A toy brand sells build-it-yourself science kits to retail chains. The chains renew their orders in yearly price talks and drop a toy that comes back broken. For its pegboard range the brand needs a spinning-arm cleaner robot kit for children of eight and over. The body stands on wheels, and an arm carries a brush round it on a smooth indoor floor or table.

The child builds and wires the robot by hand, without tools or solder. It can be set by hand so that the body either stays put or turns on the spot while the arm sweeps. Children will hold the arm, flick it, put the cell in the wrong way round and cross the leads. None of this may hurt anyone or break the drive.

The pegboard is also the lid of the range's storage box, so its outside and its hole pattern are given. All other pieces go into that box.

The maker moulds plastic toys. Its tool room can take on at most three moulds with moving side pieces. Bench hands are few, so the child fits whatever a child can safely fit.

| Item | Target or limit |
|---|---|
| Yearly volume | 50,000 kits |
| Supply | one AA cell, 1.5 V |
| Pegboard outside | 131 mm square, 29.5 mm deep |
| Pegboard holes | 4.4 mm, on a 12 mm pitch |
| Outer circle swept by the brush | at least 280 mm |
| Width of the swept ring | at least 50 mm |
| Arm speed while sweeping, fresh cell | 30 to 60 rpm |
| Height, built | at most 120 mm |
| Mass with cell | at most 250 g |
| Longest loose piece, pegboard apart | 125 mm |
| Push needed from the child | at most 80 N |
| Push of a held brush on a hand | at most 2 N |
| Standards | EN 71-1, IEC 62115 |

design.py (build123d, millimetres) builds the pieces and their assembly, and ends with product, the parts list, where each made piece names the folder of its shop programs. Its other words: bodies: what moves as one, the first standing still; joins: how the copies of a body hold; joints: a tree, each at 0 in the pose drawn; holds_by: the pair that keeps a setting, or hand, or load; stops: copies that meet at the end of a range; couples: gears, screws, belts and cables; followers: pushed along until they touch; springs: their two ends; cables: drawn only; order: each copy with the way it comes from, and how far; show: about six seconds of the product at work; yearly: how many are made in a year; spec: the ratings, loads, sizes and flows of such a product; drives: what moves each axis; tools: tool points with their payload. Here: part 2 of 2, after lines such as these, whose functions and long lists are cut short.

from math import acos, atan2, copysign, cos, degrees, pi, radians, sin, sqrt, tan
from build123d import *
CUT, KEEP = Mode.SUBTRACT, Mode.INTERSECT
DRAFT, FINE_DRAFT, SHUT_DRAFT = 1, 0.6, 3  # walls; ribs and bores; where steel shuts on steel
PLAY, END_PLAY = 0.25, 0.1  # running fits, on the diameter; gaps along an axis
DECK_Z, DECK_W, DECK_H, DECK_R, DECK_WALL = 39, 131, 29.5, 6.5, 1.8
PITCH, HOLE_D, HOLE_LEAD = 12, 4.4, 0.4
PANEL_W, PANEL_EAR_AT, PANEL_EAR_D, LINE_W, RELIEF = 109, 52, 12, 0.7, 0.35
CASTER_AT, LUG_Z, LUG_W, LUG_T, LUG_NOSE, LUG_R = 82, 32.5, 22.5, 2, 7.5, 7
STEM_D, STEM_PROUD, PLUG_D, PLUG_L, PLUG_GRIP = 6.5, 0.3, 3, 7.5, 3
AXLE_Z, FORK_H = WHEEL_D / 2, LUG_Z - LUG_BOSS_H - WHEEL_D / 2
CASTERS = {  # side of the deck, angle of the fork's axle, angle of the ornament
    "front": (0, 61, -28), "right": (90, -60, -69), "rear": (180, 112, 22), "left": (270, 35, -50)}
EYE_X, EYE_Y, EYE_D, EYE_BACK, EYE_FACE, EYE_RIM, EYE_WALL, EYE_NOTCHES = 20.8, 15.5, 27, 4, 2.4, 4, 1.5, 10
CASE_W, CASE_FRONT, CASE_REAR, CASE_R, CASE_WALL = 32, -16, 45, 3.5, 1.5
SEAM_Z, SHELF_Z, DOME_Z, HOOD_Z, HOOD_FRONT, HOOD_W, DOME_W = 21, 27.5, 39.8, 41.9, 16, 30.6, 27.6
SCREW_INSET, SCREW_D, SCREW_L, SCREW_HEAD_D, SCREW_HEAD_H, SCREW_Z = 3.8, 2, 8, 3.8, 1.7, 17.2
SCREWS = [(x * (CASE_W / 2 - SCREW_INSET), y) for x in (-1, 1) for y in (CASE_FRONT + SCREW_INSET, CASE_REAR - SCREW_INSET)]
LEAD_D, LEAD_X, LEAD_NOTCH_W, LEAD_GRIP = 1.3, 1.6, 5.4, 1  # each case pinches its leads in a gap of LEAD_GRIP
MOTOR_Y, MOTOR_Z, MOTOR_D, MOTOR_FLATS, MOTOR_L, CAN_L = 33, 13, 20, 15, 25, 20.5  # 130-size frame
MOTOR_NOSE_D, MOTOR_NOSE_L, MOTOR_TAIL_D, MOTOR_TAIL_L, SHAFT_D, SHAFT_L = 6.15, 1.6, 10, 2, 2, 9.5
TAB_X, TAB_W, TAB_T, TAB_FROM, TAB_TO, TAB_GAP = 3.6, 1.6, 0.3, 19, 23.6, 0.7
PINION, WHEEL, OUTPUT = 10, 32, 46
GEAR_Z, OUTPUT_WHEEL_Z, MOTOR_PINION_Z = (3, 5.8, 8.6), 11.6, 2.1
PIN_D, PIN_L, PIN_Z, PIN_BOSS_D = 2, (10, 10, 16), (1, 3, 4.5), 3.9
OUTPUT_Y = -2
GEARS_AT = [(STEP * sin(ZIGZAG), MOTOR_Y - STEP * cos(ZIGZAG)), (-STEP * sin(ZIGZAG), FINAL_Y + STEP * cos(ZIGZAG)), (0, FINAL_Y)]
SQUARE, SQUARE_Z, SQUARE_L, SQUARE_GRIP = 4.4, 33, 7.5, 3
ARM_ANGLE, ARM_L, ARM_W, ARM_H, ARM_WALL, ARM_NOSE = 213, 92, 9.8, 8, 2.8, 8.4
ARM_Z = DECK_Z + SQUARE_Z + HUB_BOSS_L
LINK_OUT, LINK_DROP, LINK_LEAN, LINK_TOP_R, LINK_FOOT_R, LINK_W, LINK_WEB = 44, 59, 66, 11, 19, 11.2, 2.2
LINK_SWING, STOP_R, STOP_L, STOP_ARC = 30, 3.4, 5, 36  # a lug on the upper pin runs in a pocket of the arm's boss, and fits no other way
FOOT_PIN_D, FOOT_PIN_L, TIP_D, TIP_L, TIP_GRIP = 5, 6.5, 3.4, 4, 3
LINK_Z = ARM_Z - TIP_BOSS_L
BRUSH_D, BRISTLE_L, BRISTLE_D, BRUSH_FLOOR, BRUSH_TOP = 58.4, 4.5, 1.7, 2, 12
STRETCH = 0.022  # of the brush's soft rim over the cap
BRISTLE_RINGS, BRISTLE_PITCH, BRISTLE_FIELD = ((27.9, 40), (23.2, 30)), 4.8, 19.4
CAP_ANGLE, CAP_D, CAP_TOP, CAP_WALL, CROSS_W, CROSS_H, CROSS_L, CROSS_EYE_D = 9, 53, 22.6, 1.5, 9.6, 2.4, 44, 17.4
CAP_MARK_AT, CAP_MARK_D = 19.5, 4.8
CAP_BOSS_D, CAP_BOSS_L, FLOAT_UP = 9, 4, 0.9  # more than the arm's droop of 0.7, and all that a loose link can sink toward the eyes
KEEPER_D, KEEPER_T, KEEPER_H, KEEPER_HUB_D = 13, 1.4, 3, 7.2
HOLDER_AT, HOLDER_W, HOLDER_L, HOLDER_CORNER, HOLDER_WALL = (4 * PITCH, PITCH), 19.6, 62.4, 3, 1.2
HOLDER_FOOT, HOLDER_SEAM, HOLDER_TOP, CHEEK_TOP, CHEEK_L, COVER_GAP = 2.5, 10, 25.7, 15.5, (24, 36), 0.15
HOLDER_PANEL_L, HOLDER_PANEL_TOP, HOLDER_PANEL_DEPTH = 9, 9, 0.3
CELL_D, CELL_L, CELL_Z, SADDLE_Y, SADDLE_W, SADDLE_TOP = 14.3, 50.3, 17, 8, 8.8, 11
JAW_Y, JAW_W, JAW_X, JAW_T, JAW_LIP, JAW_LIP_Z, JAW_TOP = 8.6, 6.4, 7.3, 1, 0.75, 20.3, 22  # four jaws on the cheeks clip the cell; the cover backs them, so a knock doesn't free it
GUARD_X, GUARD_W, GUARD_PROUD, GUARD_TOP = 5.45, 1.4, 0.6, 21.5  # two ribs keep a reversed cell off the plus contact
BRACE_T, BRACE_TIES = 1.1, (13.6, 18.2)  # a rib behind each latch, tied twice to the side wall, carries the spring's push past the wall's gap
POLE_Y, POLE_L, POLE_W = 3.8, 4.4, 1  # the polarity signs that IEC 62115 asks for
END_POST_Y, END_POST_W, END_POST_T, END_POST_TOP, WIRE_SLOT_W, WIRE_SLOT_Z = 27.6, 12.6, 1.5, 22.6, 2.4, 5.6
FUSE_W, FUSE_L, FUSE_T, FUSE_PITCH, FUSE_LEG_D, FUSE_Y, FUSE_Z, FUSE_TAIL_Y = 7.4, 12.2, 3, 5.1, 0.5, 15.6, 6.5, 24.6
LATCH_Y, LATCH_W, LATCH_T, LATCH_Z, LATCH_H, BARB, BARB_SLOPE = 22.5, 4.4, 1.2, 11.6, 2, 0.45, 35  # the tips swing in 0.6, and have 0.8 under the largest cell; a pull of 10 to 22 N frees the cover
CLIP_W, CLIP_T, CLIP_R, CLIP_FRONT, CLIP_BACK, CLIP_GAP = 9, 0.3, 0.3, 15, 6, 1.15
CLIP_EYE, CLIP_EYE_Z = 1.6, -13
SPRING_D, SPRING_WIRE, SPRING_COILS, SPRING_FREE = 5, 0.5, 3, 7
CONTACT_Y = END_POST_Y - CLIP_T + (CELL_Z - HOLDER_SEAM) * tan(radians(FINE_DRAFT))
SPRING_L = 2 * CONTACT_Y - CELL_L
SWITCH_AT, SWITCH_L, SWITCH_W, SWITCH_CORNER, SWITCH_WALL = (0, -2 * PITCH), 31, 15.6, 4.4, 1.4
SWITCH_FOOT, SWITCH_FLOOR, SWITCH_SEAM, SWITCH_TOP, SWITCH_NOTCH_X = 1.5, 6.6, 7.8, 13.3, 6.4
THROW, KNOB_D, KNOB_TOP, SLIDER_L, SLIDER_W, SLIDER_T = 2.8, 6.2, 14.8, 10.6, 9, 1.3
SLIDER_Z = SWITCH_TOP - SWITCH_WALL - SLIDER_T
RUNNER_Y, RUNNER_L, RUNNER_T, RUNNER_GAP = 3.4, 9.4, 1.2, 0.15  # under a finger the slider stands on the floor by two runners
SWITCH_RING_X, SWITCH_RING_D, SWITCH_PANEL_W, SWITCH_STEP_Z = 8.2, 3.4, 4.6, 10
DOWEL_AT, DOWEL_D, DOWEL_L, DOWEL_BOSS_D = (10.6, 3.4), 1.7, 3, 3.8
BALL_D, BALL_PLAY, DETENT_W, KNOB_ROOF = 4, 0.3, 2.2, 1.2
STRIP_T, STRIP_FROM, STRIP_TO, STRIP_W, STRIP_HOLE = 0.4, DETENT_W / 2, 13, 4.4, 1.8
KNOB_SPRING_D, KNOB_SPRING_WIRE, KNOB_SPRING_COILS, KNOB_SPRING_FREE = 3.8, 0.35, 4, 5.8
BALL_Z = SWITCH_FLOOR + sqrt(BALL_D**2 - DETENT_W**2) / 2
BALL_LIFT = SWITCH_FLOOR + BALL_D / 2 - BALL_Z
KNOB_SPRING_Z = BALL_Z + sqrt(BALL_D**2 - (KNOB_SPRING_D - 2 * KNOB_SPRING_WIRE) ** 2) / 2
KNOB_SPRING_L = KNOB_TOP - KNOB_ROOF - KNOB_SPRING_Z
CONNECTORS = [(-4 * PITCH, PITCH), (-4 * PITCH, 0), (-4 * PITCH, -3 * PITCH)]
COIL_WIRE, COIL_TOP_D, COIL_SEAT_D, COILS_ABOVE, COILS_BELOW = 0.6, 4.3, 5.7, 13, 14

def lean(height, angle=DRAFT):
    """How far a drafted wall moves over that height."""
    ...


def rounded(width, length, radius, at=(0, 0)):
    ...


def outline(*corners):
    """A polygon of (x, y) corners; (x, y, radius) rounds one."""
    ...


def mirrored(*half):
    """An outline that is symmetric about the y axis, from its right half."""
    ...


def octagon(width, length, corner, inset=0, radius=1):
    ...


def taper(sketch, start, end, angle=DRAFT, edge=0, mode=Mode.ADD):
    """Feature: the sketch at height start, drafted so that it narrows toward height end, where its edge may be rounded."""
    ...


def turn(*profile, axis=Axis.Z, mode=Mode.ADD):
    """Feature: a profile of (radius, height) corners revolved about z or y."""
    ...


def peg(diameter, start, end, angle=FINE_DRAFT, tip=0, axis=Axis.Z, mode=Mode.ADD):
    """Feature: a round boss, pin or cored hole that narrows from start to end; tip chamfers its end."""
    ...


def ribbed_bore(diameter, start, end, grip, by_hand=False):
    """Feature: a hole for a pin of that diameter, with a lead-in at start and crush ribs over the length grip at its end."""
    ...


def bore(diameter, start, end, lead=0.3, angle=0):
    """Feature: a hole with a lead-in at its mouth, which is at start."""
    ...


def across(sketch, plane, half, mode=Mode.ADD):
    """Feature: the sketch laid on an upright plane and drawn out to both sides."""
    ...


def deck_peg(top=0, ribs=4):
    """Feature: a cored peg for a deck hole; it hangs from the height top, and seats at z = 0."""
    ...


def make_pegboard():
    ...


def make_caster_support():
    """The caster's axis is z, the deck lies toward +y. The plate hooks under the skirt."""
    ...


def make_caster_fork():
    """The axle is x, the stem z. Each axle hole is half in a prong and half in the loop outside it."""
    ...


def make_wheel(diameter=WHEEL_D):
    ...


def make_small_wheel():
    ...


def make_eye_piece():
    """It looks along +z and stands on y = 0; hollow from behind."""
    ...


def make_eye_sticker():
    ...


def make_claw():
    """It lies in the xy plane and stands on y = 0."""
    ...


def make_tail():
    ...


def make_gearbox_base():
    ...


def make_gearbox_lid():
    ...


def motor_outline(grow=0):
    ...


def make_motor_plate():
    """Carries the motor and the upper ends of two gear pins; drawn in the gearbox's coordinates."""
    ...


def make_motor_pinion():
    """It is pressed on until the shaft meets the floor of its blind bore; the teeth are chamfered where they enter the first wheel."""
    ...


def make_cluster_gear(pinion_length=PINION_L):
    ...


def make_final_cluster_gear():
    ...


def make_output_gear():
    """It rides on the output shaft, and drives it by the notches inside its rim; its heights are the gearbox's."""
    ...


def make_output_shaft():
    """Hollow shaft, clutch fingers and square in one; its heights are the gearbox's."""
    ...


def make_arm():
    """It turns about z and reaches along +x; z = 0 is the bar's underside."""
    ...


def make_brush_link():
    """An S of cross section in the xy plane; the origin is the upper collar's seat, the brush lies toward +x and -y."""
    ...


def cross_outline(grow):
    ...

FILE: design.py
def cap_body(inset):
    """The cap's skin, or with an inset its room, less the cross-shaped recess and its two side notches."""
    r, bottom, floor = CAP_D / 2 - inset, BRISTLE_L + BRUSH_FLOOR, CAP_TOP - CROSS_H - inset
    foot = [(r + 0.2, bottom)] if inset else [(r - 0.5, bottom), (r - lean(BRUSH_TOP - bottom - 0.5, FINE_DRAFT), bottom + 0.5), (r, BRUSH_TOP)]
    half, sill = CROSS_W / 2 + inset, BRUSH_TOP + 1.5 - inset
    with BuildPart() as notch:
        across(mirrored((half - 0.3, sill, 3.6 + inset), (half, floor)), Plane.YZ, 5)
        across(mirrored((2.7 + inset, sill), (3 + inset, floor)), Plane.XZ, CROSS_W, KEEP)
    with BuildPart() as body:
        turn((0, bottom), *foot, (r - 0.4, CAP_TOP - inset, 0.5 if inset else 1.4), (0, CAP_TOP - inset))
        taper(cross_outline(inset), floor, CAP_TOP + 1, 0, mode=CUT)
        with GridLocations(CAP_D + 1, 0, 2, 1):
            add(notch.part, mode=CUT)
    return body.part


CAP_BOSS_TOP = LINK_Z - LINK_DROP - FLOAT_UP


def make_brush_cap():
    with BuildPart() as cap:
        add(cap_body(0))
        add(cap_body(CAP_WALL), mode=CUT)
        taper(cross_outline(0.5), CAP_TOP, CAP_TOP - 0.6, 45, mode=CUT)
        with BuildSketch(Plane.XY.offset(CAP_TOP)):  # a shallow ring in each quarter
            with PolarLocations(CAP_MARK_AT, 4, 45):
                Circle(CAP_MARK_D / 2)
                Circle(CAP_MARK_D / 2 - 0.4, mode=CUT)
        extrude(amount=-0.15, mode=CUT)
        peg(CAP_BOSS_D, CAP_TOP - CROSS_H, CAP_BOSS_TOP, DRAFT)
        peg(CAP_BOSS_D, CAP_TOP - CROSS_H, CAP_BOSS_TOP - CAP_BOSS_L, DRAFT)
        bore(FOOT_PIN_D + PLAY, CAP_BOSS_TOP, CAP_BOSS_TOP - CAP_BOSS_L)
    return cap.part


def make_brush():
    r, seat, floor = BRUSH_D / 2, CAP_D / 2 * (1 - STRETCH), BRISTLE_L + BRUSH_FLOOR
    field = [(i * BRISTLE_PITCH + j % 2 * BRISTLE_PITCH / 2, j * BRISTLE_PITCH) for i in range(-4, 5) for j in range(-4, 5)]
    bristle = [(0, BRISTLE_L), (BRISTLE_D / 2, BRISTLE_L), (BRISTLE_D / 2 - 0.15, 0.3), (BRISTLE_D / 2 - 0.4, 0), (0, 0)]
    with BuildPart() as brush:
        turn((0, BRISTLE_L), (r, BRISTLE_L), (r - lean(BRUSH_TOP - BRISTLE_L), BRUSH_TOP, 1.6), (seat, BRUSH_TOP),
             (seat - lean(BRUSH_TOP - floor, FINE_DRAFT), floor), (0, floor))
        for radius, count in BRISTLE_RINGS:
            with PolarLocations(radius, count):
                turn(*bristle)
        with Locations(*[p for p in field if Vector(p).length < BRISTLE_FIELD]):
            turn(*bristle)
    return brush.part


def make_connecting_joint():
    """Pressed on the link's tip under the cap, it keeps the brush from dropping off."""
    r, hub = KEEPER_D / 2, KEEPER_HUB_D / 2
    with BuildPart() as joint:
        turn((0, 0), (r - 0.6, 0, 0.5), (r, -KEEPER_H), (r - 1.2, -KEEPER_H), (r - 1.5, -KEEPER_T), (hub + 0.1, -KEEPER_T), (hub, -TIP_L), (0, -TIP_L))
        bore(TIP_D, 0, -TIP_L)
    return joint.part


def holder_outline(inset=0):
    return octagon(HOLDER_W, HOLDER_L, HOLDER_CORNER, inset)


def cheek_outline(grow=0):
    return mirrored((CHEEK_L[1] / 2 + grow, HOLDER_SEAM), (CHEEK_L[0] / 2 + grow, CHEEK_TOP + grow, 2))


LATCH_X = HOLDER_W / 2 - HOLDER_WALL - 0.2  # outer face of a latch, just inside the cover
LATCH_FOOT_X = LATCH_X - lean(LATCH_Z - HOLDER_FOOT - HOLDER_WALL, FINE_DRAFT)
LATCHES, JAWS = ([Pos(0, y * at) * Rot(Z=side) for y in (-1, 1) for side in (0, 180)] for at in (LATCH_Y, JAW_Y))
JAW_WINDOW_X = JAW_X - JAW_LIP - lean(JAW_LIP_Z - HOLDER_FOOT, SHUT_DRAFT)


def make_holder_base():
    floor, top = HOLDER_FOOT + HOLDER_WALL, LATCH_Z + LATCH_H
    with BuildPart() as cheeks:
        taper(holder_outline(), HOLDER_SEAM, CHEEK_TOP)
        across(cheek_outline(), Plane.YZ, HOLDER_W, KEEP)
    with BuildPart() as room:
        taper(holder_outline(HOLDER_WALL - 0.05), CHEEK_TOP, floor, FINE_DRAFT)
        with GridLocations(0, 2 * END_POST_Y + 5, 1, 2):
            taper(rounded(END_POST_W + 1, 5 + 2 * lean(HOLDER_SEAM - floor, FINE_DRAFT), 0), floor, HOLDER_SEAM, FINE_DRAFT, mode=CUT)
        with GridLocations(0, 2 * SADDLE_Y, 1, 2):
            taper(rounded(SADDLE_W, HOLDER_WALL + 0.1, 0), floor, SADDLE_TOP, FINE_DRAFT, mode=CUT)
        start, end = BRACE_TIES[0] - BRACE_T / 2, END_POST_Y + END_POST_T
        with GridLocations(2 * GUARD_X, start + end, 2, 2):
            taper(rounded(BRACE_T, end - start, 0), floor, HOLDER_SEAM, FINE_DRAFT, mode=CUT)
        for y in BRACE_TIES:
            with GridLocations(GUARD_X + HOLDER_W / 2, 2 * y, 2, 2):
                taper(rounded(HOLDER_W / 2 - GUARD_X, BRACE_T, 0), floor, HOLDER_SEAM, FINE_DRAFT, mode=CUT)
        with Locations(Pos(Z=CELL_Z) * Rot(X=90)):
            Cylinder(CELL_D / 2 + 0.05, CELL_L)
    with BuildPart() as jaw:
        wall, lip = HOLDER_W / 2 - HOLDER_WALL, JAW_X - JAW_LIP
        across(outline((wall + 0.3, HOLDER_FOOT), (wall - 0.1, HOLDER_FOOT), (wall - 0.25, CHEEK_TOP - 2.4), (JAW_X + 0.1, CHEEK_TOP - 1), (JAW_X, JAW_LIP_Z - 1.9),
                       (lip, JAW_LIP_Z), (lip + 0.05, JAW_LIP_Z + 0.4), (JAW_X + 0.1, JAW_TOP), (JAW_X + JAW_T - 0.35, JAW_TOP),
                       (JAW_X + JAW_T - 0.05, JAW_TOP - 0.6), (JAW_X + JAW_T + 0.05, CHEEK_TOP), (wall + 0.3, CHEEK_TOP)), Plane.XZ, JAW_W)
        taper(rounded(4 * HOLDER_W, JAW_W, 0), HOLDER_FOOT, JAW_TOP, SHUT_DRAFT, mode=KEEP)
    with BuildPart() as latch:
        back, nose, heel = LATCH_X - LATCH_T, LATCH_X + BARB + 0.2, LATCH_Z - 0.15
        across(outline((back - lean(top - floor, FINE_DRAFT), floor - 0.5), (LATCH_FOOT_X, floor - 0.5),
                       (LATCH_X, heel), (nose, heel + lean(nose - LATCH_X, BARB_SLOPE)), (nose, LATCH_Z + BARB + 0.2), (LATCH_X - 0.1, top), (back, top)),
               Plane.XZ, LATCH_W)
        taper(rounded(4 * HOLDER_W, LATCH_W, 0), HOLDER_FOOT, top, SHUT_DRAFT, mode=KEEP)
    with BuildPart() as base:
        taper(holder_outline(), HOLDER_SEAM, HOLDER_FOOT, DRAFT, 0.6)
        with GridLocations(HOLDER_W + 2 - 2 * HOLDER_PANEL_DEPTH, 0, 2, 1):
            taper(rounded(2, HOLDER_PANEL_L, 0), HOLDER_FOOT, HOLDER_PANEL_TOP, mode=CUT)
        add(cheeks.part)
        add(room.part, mode=CUT)
        with GridLocations(0, 2 * END_POST_Y + END_POST_T, 1, 2):
            taper(rounded(END_POST_W, END_POST_T, 0), HOLDER_SEAM, END_POST_TOP + 1, FINE_DRAFT, 0.3)
            taper(rounded(CLIP_W + 0.2, 4, 0), END_POST_TOP + 1, END_POST_TOP - 0.15, mode=CUT)  # seat of a contact
        with GridLocations(0, HOLDER_L - 4, 1, 2):
            taper(rounded(WIRE_SLOT_W, 8, 0), END_POST_TOP, HOLDER_SEAM, FINE_DRAFT, mode=CUT)
            taper(rounded(LEAD_GRIP + 0.1, 7, 0), HOLDER_SEAM, WIRE_SLOT_Z, FINE_DRAFT, mode=CUT)
        with Locations(*LATCHES):  # each latch stands in a gap of the wall, through which its barb is moulded
            taper(rounded(4, LATCH_W + 2.4, 0, (LATCH_FOOT_X + 2, 0)), HOLDER_FOOT, HOLDER_SEAM, FINE_DRAFT, mode=CUT)
            add(latch.part)
        with Locations(*JAWS):  # each jaw's lip is moulded through a window in the floor
            taper(rounded(wall + 0.1 - JAW_WINDOW_X, JAW_W, 0, ((wall + 0.1 + JAW_WINDOW_X) / 2, 0)), HOLDER_FOOT, floor, SHUT_DRAFT, mode=CUT)
            add(jaw.part)
        guard_y = CONTACT_Y - GUARD_PROUD - lean(CELL_Z - floor, FINE_DRAFT)
        with Locations((-GUARD_X, guard_y + 1), (GUARD_X, guard_y + 1)):
            taper(rounded(GUARD_W, 2, 0), floor, GUARD_TOP, FINE_DRAFT, 0.4)
        with BuildSketch(Plane.XY.offset(floor)):
            with GridLocations(0, 2 * POLE_Y, 1, 2):
                Rectangle(POLE_L, POLE_W)
            with Locations((0, POLE_Y)):
                Rectangle(POLE_W, POLE_L)
        extrude(amount=RELIEF)
        with GridLocations(0, 2 * PITCH, 1, 2):
            deck_peg(HOLDER_FOOT)
    return base.part


def make_holder_cover():
    with BuildPart() as cover:
        taper(holder_outline(), HOLDER_SEAM, HOLDER_TOP, DRAFT, 0.6)
        with Locations(*[(x * (HOLDER_W / 2 - 0.3), y * (CHEEK_L[1] / 2 + 1)) for x in (-1, 1) for y in (-1, 1)],
                       *[(x * 3, y * (HOLDER_L / 2 - 0.3)) for x in (-1, 1) for y in (-1, 1)]):
            peg(1.4, HOLDER_SEAM, HOLDER_TOP - 4, DRAFT, 0.2)  # grip ribs
        taper(holder_outline(HOLDER_WALL), HOLDER_SEAM, HOLDER_TOP - HOLDER_WALL, mode=CUT)
        across(cheek_outline(COVER_GAP), Plane.YZ, HOLDER_W, CUT)
        with Locations(*LATCHES):
            with Locations((LATCH_X + 1, 0, LATCH_Z - END_PLAY)):
                Box(3, LATCH_W, LATCH_H + 0.4, align=(Align.CENTER, Align.CENTER, Align.MIN), mode=CUT)
    return cover.part


def make_cell_contact():
    """A U that grips an end post and is shut in by the cover; the origin is the top of the post's inner face, the cell lies toward -y."""
    t, r = CLIP_T, CLIP_R
    with BuildPart() as clip:
        across(outline((-t, -CLIP_FRONT), (0, -CLIP_FRONT), (0, 0, r), (CLIP_GAP, 0, r), (CLIP_GAP, -CLIP_BACK), (CLIP_GAP + t, -CLIP_BACK),
                       (CLIP_GAP + t, t, r + t), (-t, t, r + t)), Plane.YZ, CLIP_W / 2)
        with Locations(Pos(Z=CLIP_EYE_Z) * Rot(X=90)):
            Cylinder(CLIP_EYE / 2, 1, mode=CUT)  # solder eye
    return clip.part


def make_fuse():
    """Radial PTC, drawn in the holder's coordinates; one leg turns up to the plus contact, the other across to the red lead."""
    x, start, end = FUSE_PITCH / 2, FUSE_Y + FUSE_L / 2 - 1, END_POST_Y - CLIP_T - FUSE_LEG_D / 2
    legs = ([(x, start, FUSE_Z), (x, end, FUSE_Z), (x, end, FUSE_Z + 6)], [(-x, start, FUSE_Z), (-x, FUSE_TAIL_Y, FUSE_Z), (0.5, FUSE_TAIL_Y, FUSE_Z)])
    with BuildPart() as fuse:
        with Locations((0, FUSE_Y, FUSE_Z)):
            Box(FUSE_W, FUSE_L, FUSE_T)
        fillet(fuse.edges(), 1)
        for corners in legs:
            with BuildLine() as path:
                FilletPolyline(*corners, radius=0.8)
            with BuildSketch(Plane(corners[0], z_dir=(0, 1, 0))):
                Circle(FUSE_LEG_D / 2)
            sweep(path=path.wire())
    return fuse.part


def coil_spring(diameter, wire, length):
    with BuildPart() as spring:
        with BuildSketch():
            Circle(diameter / 2)
            Circle(diameter / 2 - wire, mode=CUT)
        extrude(amount=length)
    return spring.part


def make_cell_spring():
    return coil_spring(SPRING_D, SPRING_WIRE, SPRING_L)


def switch_outline(inset=0):
    return octagon(SWITCH_L, SWITCH_W, SWITCH_CORNER, inset, 1.2)


def switch_notches(end):
    """Feature: the four finger notches in the switch's sides, from the seam to one end."""
    with GridLocations(2 * SWITCH_NOTCH_X, SWITCH_W + 1.2, 2, 2):
        taper(rounded(2.2, 2.2, 0), end, SWITCH_SEAM, mode=CUT)


STRIP_CORNERS = [(STRIP_FROM, -STRIP_W / 2, 0.4), (STRIP_TO, -STRIP_W / 2, 0.4), (STRIP_TO, DOWEL_AT[1] + 0.5, 0.4), (DOWEL_AT[0] + 0.9, DOWEL_AT[1] + 2, 0.4),
                 (DOWEL_AT[0] - 2.1, DOWEL_AT[1] + 2, 0.4), (DOWEL_AT[0] - 2.1, STRIP_W / 2, 0.4), (STRIP_FROM, STRIP_W / 2, 0.4)]


def make_switch_base():
    under = SWITCH_FLOOR - STRIP_T - SWITCH_WALL
    with BuildSketch() as strip_seat:
        add(outline(*[c[:2] for c in STRIP_CORNERS]))
        offset(amount=END_PLAY, kind=Kind.INTERSECTION)
    with BuildPart() as base:
        taper(switch_outline(), SWITCH_SEAM, SWITCH_FOOT)
        switch_notches(SWITCH_FOOT)
        with GridLocations(0, SWITCH_W + 2 - 2 * RELIEF, 1, 2):
            taper(rounded(SWITCH_PANEL_W, 2, 0), SWITCH_FOOT, SWITCH_FLOOR, mode=CUT)
        taper(switch_outline(SWITCH_WALL), SWITCH_FOOT, under, mode=CUT)
        taper(switch_outline(SWITCH_WALL), SWITCH_SEAM, SWITCH_FLOOR, mode=CUT)
        taper(rounded(2 * THROW + DETENT_W + 0.6, DETENT_W + 0.6, 1), SWITCH_FLOOR, SWITCH_FLOOR - BALL_LIFT - 0.3, 0, mode=CUT)  # room under the ball
        with PolarLocations(0, 2):
            taper(strip_seat.sketch, SWITCH_FLOOR - STRIP_T, SWITCH_SEAM, 0, mode=CUT)
            taper(rounded(4, LEAD_D + 0.3, 0, (SWITCH_L / 2 - 1, 0)), SWITCH_SEAM, SWITCH_SEAM - LEAD_GRIP, 0, mode=CUT)
            with Locations(DOWEL_AT):
                peg(DOWEL_D, SWITCH_FLOOR - STRIP_T, SWITCH_FLOOR + DOWEL_L, 0, 0.3)
            with Locations((PITCH, 0)):
                deck_peg(under)
    return base.part


def make_switch_lid():
    roof = SWITCH_TOP - SWITCH_WALL
    with BuildPart() as room:
        taper(switch_outline(SWITCH_WALL), SWITCH_SEAM, roof, 2)
        with GridLocations(0, SLIDER_W + PLAY + 3, 1, 2):  # guides of the slider, which run into the dowels' bosses
            taper(rounded(SLIDER_L + THROW + 5, 3, 0), roof, SLIDER_Z - 0.3, 0, mode=CUT)
        with PolarLocations(0, 2):
            taper(rounded(2 * DOWEL_BOSS_D, 2 * DOWEL_BOSS_D, DOWEL_BOSS_D / 2, Vector(DOWEL_AT) + Vector(1, 1) * DOWEL_BOSS_D / 2), roof, SWITCH_SEAM, mode=CUT)
    with BuildPart() as lid:
        taper(switch_outline(), SWITCH_SEAM, SWITCH_TOP, 2, 0.8)
        switch_notches(SWITCH_TOP)
        with GridLocations(0, SWITCH_W + 0.8, 1, 2):
            taper(rounded(2 * SWITCH_NOTCH_X, 2, 0), SWITCH_TOP, SWITCH_STEP_Z, 2, mode=CUT)
        add(room.part, mode=CUT)
        with PolarLocations(0, 2):
            with Locations(DOWEL_AT):  # these bosses hold the contacts down
                peg(DOWEL_BOSS_D - 0.2, SWITCH_SEAM, SWITCH_FLOOR)
                ribbed_bore(DOWEL_D, SWITCH_FLOOR, SWITCH_FLOOR + DOWEL_L + 0.3, DOWEL_L - 0.5)
        taper(rounded(22, 9, 4.2), SWITCH_TOP, SWITCH_TOP - RELIEF, mode=CUT)
        with GridLocations(2 * SWITCH_RING_X, 0, 2, 1):
            peg(SWITCH_RING_D, SWITCH_TOP - RELIEF, SWITCH_TOP, 10)
            peg(SWITCH_RING_D / 2, SWITCH_TOP, SWITCH_TOP - RELIEF, 10, mode=CUT)
        with BuildSketch(Plane.XY.offset(roof)):
            with Locations((THROW / 2, 0)):
                SlotCenterToCenter(THROW, KNOB_D + PLAY)
        extrude(amount=SWITCH_WALL, mode=CUT)
    return lid.part


def make_switch_slider():
    """z = 0 is the underside of its plate; the knob runs on below as a tube, which holds spring and ball."""
    foot, top = SWITCH_FLOOR + RUNNER_GAP - SLIDER_Z, KNOB_TOP - SLIDER_Z
    with BuildPart() as slider:
        with BuildSketch():
            RectangleRounded(SLIDER_L, SLIDER_W, 1)
        extrude(amount=SLIDER_T)
        peg(KNOB_D, SLIDER_T, top, tip=0.4)
        peg(KNOB_D - 2.2, top, top - 0.2, 45, mode=CUT)
        peg(KNOB_D + 0.3, 0, foot + 0.2)
        with GridLocations(0, 2 * RUNNER_Y, 1, 2):
            taper(rounded(RUNNER_L, RUNNER_T, 0), 0, foot, FINE_DRAFT, 0.3)
        bore(BALL_D + BALL_PLAY, foot + 0.2, top - KNOB_ROOF, angle=FINE_DRAFT)
    return slider.part


def make_switch_spring():
    return coil_spring(KNOB_SPRING_D, KNOB_SPRING_WIRE, KNOB_SPRING_L)


def make_switch_ball():
    with BuildPart() as ball:
        Sphere(BALL_D / 2)
    return ball.part


def make_switch_contact():
    with BuildPart() as contact:
        with BuildSketch():
            add(outline(*STRIP_CORNERS))
            with Locations(DOWEL_AT):
                Circle(STRIP_HOLE / 2, mode=CUT)
            with Locations((THROW, 0)):
                Circle(DETENT_W / 2, mode=CUT)
        extrude(amount=STRIP_T)
    return contact.part


def coil_radius(k):
    """Centre-line radius of a connector's coil; coil 0 is the widest, and the one below it seats in the hole's mouth."""
    above = COIL_SEAT_D + (COIL_TOP_D - COIL_SEAT_D) * k / (COILS_ABOVE - 1)
    return ((above if k >= 0 else HOLE_D + 0.6 if k == -1 else HOLE_D + 0.08) - COIL_WIRE) / 2


def coil_height(k):
    return (k + 1.5) * COIL_WIRE


def make_spring_connector():
    """The coils are drawn as rings that touch; z = 0 is the deck."""
    coils = [(coil_radius(k), coil_height(k)) for k in range(-COILS_BELOW, COILS_ABOVE)]
    with BuildPart() as spring:
        with BuildSketch(Plane.XZ):
            with Locations(*coils):
                Circle(COIL_WIRE / 2 - 0.005)
            add(outline(*[(r + 0.16, z) for r, z in coils], *[(r - 0.16, z) for r, z in reversed(coils)]))
        revolve(axis=Axis.Z)
    return spring.part


def make_motor_can():
    """The motor's origin is its front face; the shaft points down."""
    with BuildPart() as can:
        extrude(motor_outline(), CAN_L)
        extrude(Plane.XY.offset(0.6) * motor_outline(-0.6), CAN_L, mode=CUT)
        with BuildSketch(Plane.XY.offset(4)):  # two ferrite magnets
            add(motor_outline())
            Circle(6.6, mode=CUT)
            Rectangle(6, MOTOR_D, mode=CUT)
        extrude(amount=12)
        peg(MOTOR_NOSE_D, 0, -MOTOR_NOSE_L, 0, 0.3)
        peg(SHAFT_D + 0.04, 1, -MOTOR_NOSE_L, 0, mode=CUT)
    return can.part


def make_motor_end_cap():
    with BuildPart() as cap:
        extrude(Plane.XY.offset(CAN_L) * motor_outline(), MOTOR_L - CAN_L)
        peg(MOTOR_TAIL_D, MOTOR_L, MOTOR_L + MOTOR_TAIL_L, 0, 0.3)
        peg(8, CAN_L, MOTOR_L - 1, 0, mode=CUT)
        peg(SHAFT_D + 0.04, CAN_L, MOTOR_L + 1.2, 0, mode=CUT)
    return cap.part


def make_motor_terminal():
    face = MOTOR_FLATS / 2
    with BuildPart() as tab:
        across(outline((face, TAB_TO), (face + TAB_GAP + TAB_T, TAB_TO), (face + TAB_GAP + TAB_T, TAB_FROM), (face + TAB_GAP, TAB_FROM),
                       (face + TAB_GAP, TAB_TO - 1), (face, TAB_TO - 1)), Plane.YZ, TAB_W / 2)
    return tab.part

def make_motor_rotor():
    with BuildPart() as rotor:
        with BuildSketch(Plane.XY.offset(5)):
            Circle(6.2)
            with PolarLocations(5.6, 3):
                Rectangle(3, 1.4, mode=CUT)
        extrude(amount=10)
        peg(9.6, 3, 17, 0)  # windings
        peg(4, 0.7, MOTOR_L - 1.1, 0)  # spacer and commutator
        peg(SHAFT_D, MOTOR_L + 1, -SHAFT_L, 0, 0.2)
    return rotor.part


def make_capacitor():
    """Axial ceramic of size 050, 100 nF, along x; it suppresses the brushes' sparks."""
    with BuildPart() as capacitor:
        with Locations(Rot(Y=90)):
            Cylinder(1.1, 3.2)
            Cylinder(0.22, 2 * TAB_X)
    return capacitor.part


def make_gear_pin(length):
    with BuildPart() as pin:
        Cylinder(PIN_D / 2, length, align=(Align.CENTER, Align.CENTER, Align.MIN))
        chamfer(pin.edges().filter_by(GeomType.CIRCLE), 0.2)
    return pin.part


def make_screw():
    with BuildPart() as screw:
        turn((0, -SCREW_L), (0.2, -SCREW_L), (SCREW_D / 2, 1.6 - SCREW_L), (SCREW_D / 2, 0), (SCREW_HEAD_D / 2, 0),
             (SCREW_HEAD_D / 2, SCREW_HEAD_H, 0.7), (0, SCREW_HEAD_H))
        with PolarLocations(0, 2, 0, 180):
            taper(rounded(2, 0.5, 0), SCREW_HEAD_H, 0.7, 0, mode=CUT)
    return screw.part


def make_cell():
    r = CELL_D / 2
    with BuildPart() as cell:
        turn((0, 0), (r, 0, 0.5), (r, CELL_L - 1.2, 0.5), (2.55, CELL_L - 1.2), (2.55, CELL_L), (0, CELL_L))
    return cell.part


def meshed(at, teeth, mate_at, mate_teeth, mate_angle):
    """The angle at which a gear's teeth stand in its mate's gaps."""
    line = degrees(atan2(mate_at[1] - at[1], mate_at[0] - at[0]))
    return line + (180 - mate_teeth * (mate_angle - line - 180)) / teeth


final_angle = meshed(GEARS_AT[2], PINION, (0, OUTPUT_Y), OUTPUT, ARM_ANGLE)
second_angle = meshed(GEARS_AT[1], PINION, GEARS_AT[2], WHEEL, final_angle)
first_angle = meshed(GEARS_AT[0], PINION, GEARS_AT[1], WHEEL, second_angle)
rotor_angle = meshed((0, MOTOR_Y), PINION, GEARS_AT[0], WHEEL, first_angle)

deck = Pos(Z=DECK_Z)
motor = deck * Pos(0, MOTOR_Y, MOTOR_Z)
gears = [deck * Pos(*at, z) * Rot(Z=a) for at, z, a in zip(GEARS_AT, GEAR_Z, (first_angle, second_angle, final_angle))]
swing = Pos(0, OUTPUT_Y) * Rot(Z=ARM_ANGLE)
link = swing * Pos(ARM_L, 0, LINK_Z)
brush = Pos((swing * Pos(ARM_L + LINK_OUT)).position) * Rot(Z=CAP_ANGLE)
holder, switch = deck * Pos(*HOLDER_AT), deck * Pos(*SWITCH_AT)
lugs = {name: Rot(Z=side) * Pos(0, -CASTER_AT, LUG_Z) for name, (side, _, _) in CASTERS.items()}
forks = {name: Pos(lugs[name].position) * Pos(Z=AXLE_Z - LUG_Z) * Rot(Z=axle) for name, (_, axle, _) in CASTERS.items()}
ornaments = {name: Pos(lugs[name].position) * Pos(Z=STEM_PROUD) * Rot(Z=angle) for name, (_, _, angle) in CASTERS.items()}
upright = Rot(X=90)
clip = Pos(0, END_POST_Y + lean(END_POST_TOP - HOLDER_SEAM, FINE_DRAFT), END_POST_TOP) * Rot(X=-FINE_DRAFT)

if __name__ == "__main__":
    support, fork, wheel, claw, sticker = make_caster_support(), make_caster_fork(), make_wheel(), make_claw(), make_eye_sticker()
    cluster, short_pin, screw, connector = make_cluster_gear(), make_gear_pin(PIN_L[0]), make_screw(), make_spring_connector()
    terminal, cell_contact, switch_contact = make_motor_terminal(), make_cell_contact(), make_switch_contact()
    assembly = Compound(children=[
        deck * make_pegboard(),  # Pegboard-1
        *[place * support for place in lugs.values()],  # Caster support
        *[forks[name] * fork for name in ("front", "right", "left", "rear")],  # Caster fork
        *[forks[name] * Rot(Y=90) * wheel for name in ("front", "right", "left")],  # Wheel
        forks["rear"] * Rot(Y=90) * make_small_wheel(),  # Small wheel-1
        ornaments["front"] * upright * make_eye_piece(),  # Eye piece-1
        *[ornaments["front"] * upright * Pos(x, EYE_Y, EYE_FACE) * sticker for x in (-EYE_X, EYE_X)],  # Eye sticker
        *[ornaments[name] * upright * claw for name in ("right", "left")],  # Claw
        ornaments["rear"] * make_tail(),  # Tail-1
        deck * make_gearbox_base(),  # Gearbox base-1
        deck * make_gearbox_lid(),  # Gearbox lid-1
        deck * make_motor_plate(),  # Motor plate-1
        *[deck * Pos(x, y, SCREW_Z) * Rot(X=180) * screw for x, y in SCREWS],  # Case screw
        *[deck * Pos(*at, z) * short_pin for at, z in zip(GEARS_AT[:2], PIN_Z)],  # Gear pin
        deck * Pos(*GEARS_AT[2], PIN_Z[2]) * make_gear_pin(PIN_L[2]),  # Long gear pin-1
        motor * make_motor_can(),  # Motor can-1
        motor * make_motor_end_cap(),  # Motor end cap-1
        *[motor * Pos(X=x) * terminal for x in (-TAB_X, TAB_X)],  # Motor terminal
        motor * make_motor_rotor(),  # Motor rotor-1
        motor * Pos(0, MOTOR_FLATS / 2 + TAB_GAP + TAB_T + 0.22, TAB_TO - 1.5) * make_capacitor(),  # Capacitor-1
        deck * Pos(0, MOTOR_Y, MOTOR_PINION_Z) * Rot(Z=rotor_angle) * make_motor_pinion(),  # Motor pinion-1
        *[place * cluster for place in gears[:2]],  # Cluster gear
        gears[2] * make_final_cluster_gear(),  # Final cluster gear-1
        deck * swing * make_output_gear(),  # Output gear-1
        deck * swing * make_output_shaft(),  # Output shaft-1
        swing * Pos(Z=ARM_Z) * make_arm(),  # Arm-1
        link * upright * make_brush_link(),  # Brush link-1
        link * Pos(LINK_OUT, 0, -LINK_DROP - FOOT_PIN_L) * make_connecting_joint(),  # Connecting joint-1
        brush * make_brush_cap(),  # Brush cap-1
        brush * make_brush(),  # Brush-1
        holder * make_holder_base(),  # Holder base-1
        holder * make_holder_cover(),  # Holder cover-1
        *[holder * Rot(Z=a) * clip * cell_contact for a in (0, 180)],  # Cell contact
        holder * make_fuse(),  # Fuse-1
        holder * Pos(0, -CONTACT_Y, CELL_Z) * Rot(X=-90) * make_cell_spring(),  # Cell spring-1
        holder * Pos(0, SPRING_L - CONTACT_Y, CELL_Z) * Rot(X=-90) * make_cell(),  # AA cell-1
        switch * make_switch_base(),  # Switch base-1
        switch * make_switch_lid(),  # Switch lid-1
        switch * Pos(Z=SLIDER_Z) * make_switch_slider(),  # Switch slider-1
        switch * Pos(Z=KNOB_SPRING_Z) * make_switch_spring(),  # Switch spring-1
        switch * Pos(Z=BALL_Z) * make_switch_ball(),  # Switch ball-1
        *[switch * Rot(Z=a) * Pos(Z=SWITCH_FLOOR - STRIP_T) * switch_contact for a in (0, 180)],  # Switch contact
        *[deck * Pos(x, y) * connector for x, y in CONNECTORS],  # Spring connector
    ])


BLUE, ORANGE, DEEP_BLUE, GREEN, CLEAR = "#12a2e6 plastic", "translucent #f7820f plastic", "translucent #1585dc plastic", "#5cc24a plastic", "clear plastic"
MOTOR = "130-size brushed DC motor 1.5 V 8000 rpm 2 mN m stall"
UP, DOWN = [0, 0, 1], [0, 0, -1]
EYES_LIMIT = 36.5  # until an eye meets the deck
EYES_SWING = [side * EYES_LIMIT - CASTERS["front"][2] for side in (-1, 1)]
FLOAT_DOWN = FOOT_PIN_L - FLOAT_UP - CAP_BOSS_L
LOW, HIGH, LEAD_BEND = DECK_Z - 15, DECK_Z - 13, 4.5  # the two levels at which leads cross under the sockets
NORTH, SOUTH = [0, 1, 0], [0, -1, 0]


def made(folder, material, finish, **more):
    return {"folder": folder, "material": material, "finish": finish, **more}


def spot(place, *point):
    return [round(v, 3) for v in (place * Pos(*point)).position]


def way(place, *direction):
    return [round(v, 5) for v in (place * Pos(*direction)).position - place.position]


def hinge(name, on, place, axis=UP, **more):
    return {"name": name, "type": "hinge", "on": on, "moves": name, "at": spot(place, 0, 0, 0), "axis": axis, **more}


def put(*copies, side=None, travel=40):
    return {"put": list(copies), **({"from": side, "travel": travel} if side else {})}


def numbered(piece, count):
    return [f"{piece}-{n + 1}" for n in range(count)]


def lead(colour, *stations):
    return {"d": LEAD_D, "finish": f"{colour} plastic", "through": [["frame", list(at), list(heading)] for at, heading in stations]}


def to_connector(i, j, connector, z, dx=0):
    """Stations of a lead that goes down the deck's hole i, j, across at the level z, and up through a spring connector, beside its mate."""
    top = COILS_ABOVE - 1
    aside = copysign(coil_radius(top) - (COIL_WIRE + LEAD_D) / 2, HIGH + LOW - 2 * z)
    start, end = Vector(i * PITCH + dx, j * PITCH, z), Vector(*CONNECTORS[connector - 1], z) + (0, aside)
    heading, rise = (end - start).normalized(), Vector(UP) * LEAD_BEND
    return [((start.X, start.Y, DECK_Z + 0.5), DOWN), (start + rise, DOWN), (start + heading * LEAD_BEND, heading), (end - heading * LEAD_BEND, heading),
            (end + rise, UP), ((end.X, end.Y, DECK_Z + coil_height(top)), UP)]


def motor_lead(side):
    back, exit_z = MOTOR_FLATS / 2 + TAB_GAP + TAB_T + LEAD_D / 2, DECK_Z + SEAM_Z - LEAD_GRIP / 2
    return [(spot(motor, side * TAB_X, back, TAB_FROM + 0.8), DOWN), ((side * LEAD_X, MOTOR_Y + back - 0.9, exit_z + 3.8), DOWN),
            ((side * LEAD_X, CASE_REAR, exit_z), NORTH), ((side * LEAD_X, CASE_REAR + 3.9, exit_z - 4.2), DOWN)]


def holder_lead(end, y, z):
    return [(spot(holder, 0, end * y, z), [0, end, 0]), (spot(holder, 0, end * HOLDER_L / 2, z), [0, end, 0])]


def switch_lead(end):
    return [(spot(switch, end * (STRIP_TO - 1), 0, SWITCH_FLOOR + LEAD_D / 2), [end, 0, 0]),
            (spot(switch, end * (SWITCH_L / 2 + 1), 0, SWITCH_SEAM - LEAD_GRIP / 2), [end, 0, 0])]


CASTER_PIECES = {"front": ("Caster fork-1", "Wheel-1", "Eye piece-1"), "right": ("Caster fork-2", "Wheel-2", "Claw-1"),
                 "rear": ("Caster fork-4", "Small wheel-1", "Tail-1"), "left": ("Caster fork-3", "Wheel-3", "Claw-2")}
MOTOR_FIXED = ["Motor can-1", "Motor end cap-1", *numbered("Motor terminal", 2)]

product = {
    "name": "Spinning-arm cleaner robot toy kit",
    "yearly": 50000,
    "pieces": {
        "Pegboard": made("pegboard", "ABS", "#36363c plastic"),
        "Caster support": made("caster_support", "ABS", BLUE),
        "Caster fork": made("caster_fork", "ABS", BLUE),
        "Wheel": made("wheel", "ABS", ORANGE),
        "Small wheel": made("small_wheel", "ABS", ORANGE),
        "Eye piece": made("eye_piece", "ABS", ORANGE),
        "Eye sticker": made("eye_sticker", "PET", "white plastic"),
        "Claw": made("claw", "ABS", ORANGE),
        "Tail": made("tail", "ABS", ORANGE),
        "Gearbox base": made("gearbox_base", "ABS", DEEP_BLUE),
        "Gearbox lid": made("gearbox_lid", "ABS", DEEP_BLUE),
        "Motor plate": made("motor_plate", "ABS", DEEP_BLUE),
        "Case screw": {"bought": f"TAPPING {SCREW_D}x{SCREW_L}"},
        "Gear pin": {"bought": f"ISO2338 {PIN_D}x{PIN_L[0]}"},
        "Long gear pin": {"bought": f"ISO2338 {PIN_D}x{PIN_L[2]}"},
        "Motor can": {"bought": MOTOR, "finish": "zinc steel", "material": "steel", "grams": 10.5},
        "Motor end cap": {"bought": MOTOR, "finish": "white plastic", "material": "PA6", "grams": 1},
        "Motor terminal": {"bought": MOTOR, "finish": "brass", "material": "brass"},
        "Motor rotor": {"bought": MOTOR, "finish": "copper", "material": "steel", "grams": 6},
        "Capacitor": {"bought": "axial ceramic capacitor 100 nF 50 V", "finish": "#d9a441 plastic"},
        "Motor pinion": made("motor_pinion", "acetal (POM)", "white plastic"),
        "Cluster gear": made("cluster_gear", "acetal (POM)", "white plastic"),
        "Final cluster gear": made("final_cluster_gear", "acetal (POM)", "white plastic"),
        "Output gear": made("output_gear", "acetal (POM)", GREEN),
        "Output shaft": made("output_shaft", "acetal (POM)", GREEN),
        "Arm": made("arm", "ABS", BLUE),
        "Brush link": made("brush_link", "ABS", BLUE),
        "Connecting joint": made("connecting_joint", "ABS", CLEAR),
        "Brush cap": made("brush_cap", "ABS", ORANGE),
        "Brush": made("brush", "TPE", "#2e3940 plastic"),
        "Holder base": made("holder_base", "ABS", CLEAR),
        "Holder cover": made("holder_cover", "ABS", CLEAR),
        "Cell contact": made("cell_contact", "brass C260", "nickel", flexible=True),
        "Cell spring": made("cell_spring", "spring steel", "nickel"),
        "Fuse": {"bought": "PTC resettable fuse MF-R090, holds 0.9 A, trips at 1.8 A, 30 V", "finish": "#d9b23a plastic", "grams": 0.4},
        "AA cell": {"bought": "CELL AA", "finish": "black paint", "grams": 23},
        "Switch base": made("switch_base", "ABS", CLEAR),
        "Switch lid": made("switch_lid", "ABS", CLEAR),
        "Switch slider": made("switch_slider", "ABS", CLEAR),
        "Switch spring": made("switch_spring", "spring steel", "nickel"),
        "Switch ball": {"bought": f"BALL {BALL_D}", "finish": "nickel"},  # plated, and laid in with contact grease
        "Switch contact": made("switch_contact", "brass C260", "nickel"),
        "Spring connector": made("spring_connector", "spring steel", "nickel"),
    },
    "bodies": {
        "frame": ["Pegboard-1"],
        "arm": ["Arm-1", "Output shaft-1", "Output gear-1"],  # shaft and gear turn as one until the clutch slips
        "link": ["Brush link-1", "Connecting joint-1"],
        "brush": ["Brush-1", "Brush cap-1"],
        "third gear": ["Final cluster gear-1"],
        "second gear": ["Cluster gear-2"],
        "first gear": ["Cluster gear-1"],
        "rotor": ["Motor rotor-1", "Motor pinion-1"],
        "switch": ["Switch slider-1", "Switch spring-1"],
        "switch ball": ["Switch ball-1"],
        **{f"{name} caster": [fork, ornament, *numbered("Eye sticker", 2 * (name == "front"))] for name, (fork, _, ornament) in CASTER_PIECES.items()},
        **{f"{name} wheel": [wheel] for name, (_, wheel, _) in CASTER_PIECES.items()},
    },
    "joins": [
        *[[copy, "Pegboard-1", "press"] for copy in ("Gearbox base-1", "Holder base-1", "Switch base-1", *numbered("Caster support", 4), *numbered("Spring connector", 3))],
        *[[ornament, fork, "press"] for fork, _, ornament in CASTER_PIECES.values()],
        *[[copy, "Eye piece-1", "glue"] for copy in numbered("Eye sticker", 2)],  # self-adhesive
        *[["Capacitor-1", copy, "solder"] for copy in numbered("Motor terminal", 2)],
        *[[wheel, fork, "snap"] for fork, wheel, _ in CASTER_PIECES.values()],
        ["Motor plate-1", "Gearbox base-1", "press"],
        ["Motor pinion-1", "Motor rotor-1", "press"],
        ["Arm-1", "Output shaft-1", "press"],
        ["Connecting joint-1", "Brush link-1", "press"],
        ["Brush-1", "Brush cap-1", "press"],
        ["Cell spring-1", "Cell contact-2", "solder"],
        ["Fuse-1", "Cell contact-1", "solder"],
        ["AA cell-1", "Holder base-1", "snap"],
        ["Holder cover-1", "Holder base-1", "snap"],
        ["Switch lid-1", "Switch base-1", "weld"],  # ultrasonic: the ribs round the dowels melt
    ],
    "joints": [
        hinge("arm", "frame", swing * Pos(Z=DECK_Z + SQUARE_Z)),
        hinge("link", "arm", link, range=[-LINK_SWING, LINK_SWING], holds_by=["Brush link-1", "Arm-1"]),
        hinge("brush", "link", brush * Pos(Z=CAP_BOSS_TOP), type="turn-slide", range={"slide": [-FLOAT_DOWN, FLOAT_UP]}, lifted=True),  # it drops to its keeper when lifted
        hinge("third gear", "frame", gears[2]),
        hinge("second gear", "frame", gears[1]),
        hinge("first gear", "frame", gears[0]),
        hinge("rotor", "frame", motor),
        {"name": "switch", "type": "slide", "on": "frame", "moves": "switch", "at": spot(switch, 0, 0, SLIDER_Z), "axis": [1, 0, 0],
         "range": [0, THROW], "holds_by": ["Switch ball-1", "Switch contact-1"]},
        {"name": "switch ball", "type": "slide", "on": "switch", "moves": "switch ball", "at": spot(switch, 0, 0, BALL_Z), "axis": UP, "range": [0, BALL_LIFT + 0.1]},
        hinge("front caster", "frame", lugs["front"], range=EYES_SWING),
        *[hinge(f"{name} caster", "frame", lugs[name]) for name in ("right", "rear", "left")],
        *[hinge(f"{name} wheel", f"{name} caster", forks[name], way(forks[name], 1, 0, 0)) for name in CASTERS],
    ],
    "stops": [
        *[{"joint": "switch", "at": at, "between": ["Switch slider-1", "Switch lid-1"]} for at in (0, THROW)],
        *[{"joint": "front caster", "at": at, "between": ["Eye piece-1", "Pegboard-1"]} for at in EYES_SWING],
        *[{"joint": "link", "at": at, "between": ["Brush link-1", "Arm-1"]} for at in (-LINK_SWING, LINK_SWING)],
        {"joint": "brush.slide", "at": FLOAT_UP, "between": ["Brush cap-1", "Brush link-1"]},
        {"joint": "brush.slide", "at": -FLOAT_DOWN, "between": ["Brush cap-1", "Connecting joint-1"]},
    ],
    "couples": [
        {"follows": "third gear", "drive": "arm", "ratio": -OUTPUT / PINION, "between": ["Final cluster gear-1", "Output gear-1"]},
        {"follows": "second gear", "drive": "third gear", "ratio": -WHEEL / PINION, "between": ["Cluster gear-2", "Final cluster gear-1"]},
        {"follows": "first gear", "drive": "second gear", "ratio": -WHEEL / PINION, "between": ["Cluster gear-1", "Cluster gear-2"]},
        {"follows": "rotor", "drive": "first gear", "ratio": -WHEEL / PINION, "between": ["Motor pinion-1", "Cluster gear-1"]},
    ],
    "followers": [{"joint": "switch ball", "between": ["Switch ball-1", "Switch contact-1"], "toward": -1}],
    "springs": [{"copy": "Switch spring-1", "from": ["switch ball", spot(switch, 0, 0, KNOB_SPRING_Z)], "to": ["switch", spot(switch, 0, 0, KNOB_TOP - KNOB_ROOF)]}],
    # Rated: 0.45 mN m of the motor at 6200 rpm, through 151 to 1 at 66%. Peak: the clutch slips, under the 0.2 N m of a stalled motor.
    "drives": [{"joint": "arm", "by": ["Motor can-1", "Motor rotor-1"], "rated": 0.045, "peak": 0.13, "speed": 245}],
    "tools": [{"on": "Brush-1", "at": spot(brush, 0, 0, 0), "payload_kg": 0}],
    # One rail: 1.5 V from the AA cell, 0.45 A at the rated torque and 1 A while the clutch slips, on 26 AWG leads. The loop is cell plus, fuse,
    # connector 3, switch, connector 2, motor, connector 1, cell minus. The switch is the stop; there is no driver, brake or sensor.
    # Each pair of leads comes up through its connector; the child bends the cone above the deck aside and lays their ends between its coils.
    # The leads are soldered before their cases close; their bared ends and coiled slack are left off
    "cables": [
        lead("red", *holder_lead(1, FUSE_TAIL_Y, FUSE_Z), *to_connector(4, 4, 3, LOW)),
        lead("red", *switch_lead(1), *to_connector(2, -2, 3, HIGH)),
        lead("red", *switch_lead(-1), *to_connector(-2, -2, 2, HIGH)),
        lead("red", *motor_lead(1), *to_connector(0, 4, 2, LOW, 0.7)),
        lead("black", *motor_lead(-1), *to_connector(0, 4, 1, LOW, -0.7)),
        lead("black", *holder_lead(-1, END_POST_Y, HOLDER_SEAM - 1.3), *to_connector(4, -2, 1, HIGH)),
    ],
    "order": [  # gearbox and switch come closed from the factory, the holder without its cover; the child does the rest
        put("Pegboard-1"),
        put(*numbered("Caster support", 4), side=DOWN),
        {"group": "gearbox", "steps": [
            put("Gearbox base-1"),
            put(*numbered("Gear pin", 2), "Long gear pin-1", side=UP),
            *[put(copy, side=UP) for copy in ("Cluster gear-1", "Cluster gear-2", "Final cluster gear-1", "Output gear-1", "Output shaft-1", "Motor plate-1")],
            {"group": "motor", "steps": [put(*MOTOR_FIXED, "Motor rotor-1"), put("Motor pinion-1", side=DOWN), put("Capacitor-1", side=[0, 1, 0])]},
            put("@motor", side=UP),
            put("Gearbox lid-1", side=UP),
            put(*numbered("Case screw", 4), side=DOWN)]},
        put("@gearbox", side=UP),
        {"group": "switch", "steps": [
            put("Switch base-1"),
            put(*numbered("Switch contact", 2), side=UP),
            {"group": "slider", "steps": [put("Switch slider-1"), put("Switch spring-1", side=DOWN), put("Switch ball-1", side=DOWN)]},
            put("@slider", side=UP),
            put("Switch lid-1", side=UP)]},
        put("@switch", side=UP),
        {"group": "holder", "steps": [
            put("Holder base-1"),
            {"group": "plus contact", "steps": [put("Cell contact-1"), put("Fuse-1", side=SOUTH)]},
            put("@plus contact", side=UP),
            {"group": "minus contact", "steps": [put("Cell contact-2"), put("Cell spring-1", side=[0, 1, 0])]},
            put("@minus contact", side=UP)]},
        put("@holder", side=UP),
        put(*numbered("Spring connector", 3), side=UP),
        {"group": "eyes", "steps": [put("Eye piece-1"), put(*numbered("Eye sticker", 2), side=way(ornaments["front"], 0, -1, 0))]},
        *[step for name, (fork, wheel, ornament) in CASTER_PIECES.items() for step in (
            {"group": f"{name} caster", "steps": [put(fork), put(wheel, side=DOWN)]},
            put(f"@{name} caster", side=DOWN),
            put("@eyes" if name == "front" else ornament, side=UP))],
        put("AA cell-1", side=UP),
        put("Holder cover-1", side=UP),
        {"group": "sweeper", "steps": [
            put("Brush link-1"), put("Brush cap-1", side=DOWN), put("Connecting joint-1", side=DOWN), put("Brush-1", side=DOWN), put("Arm-1", side=UP)]},
        put("@sweeper", side=UP, travel=110),
    ],
    "show": [
        {"move": {"arm": 1080, "brush.turn": -1080}, "seconds": 4.4, "steady": True},
        {"move": {"switch": THROW}, "seconds": 0.4},
        {"move": {"link": -LINK_SWING, **{f"{name} caster": (side - axle) % 180 - 90 for name, (side, axle, _) in CASTERS.items()}},
         "seconds": 1.2}],
    "spec": {"grams": 200, "volts": 1.5},
}
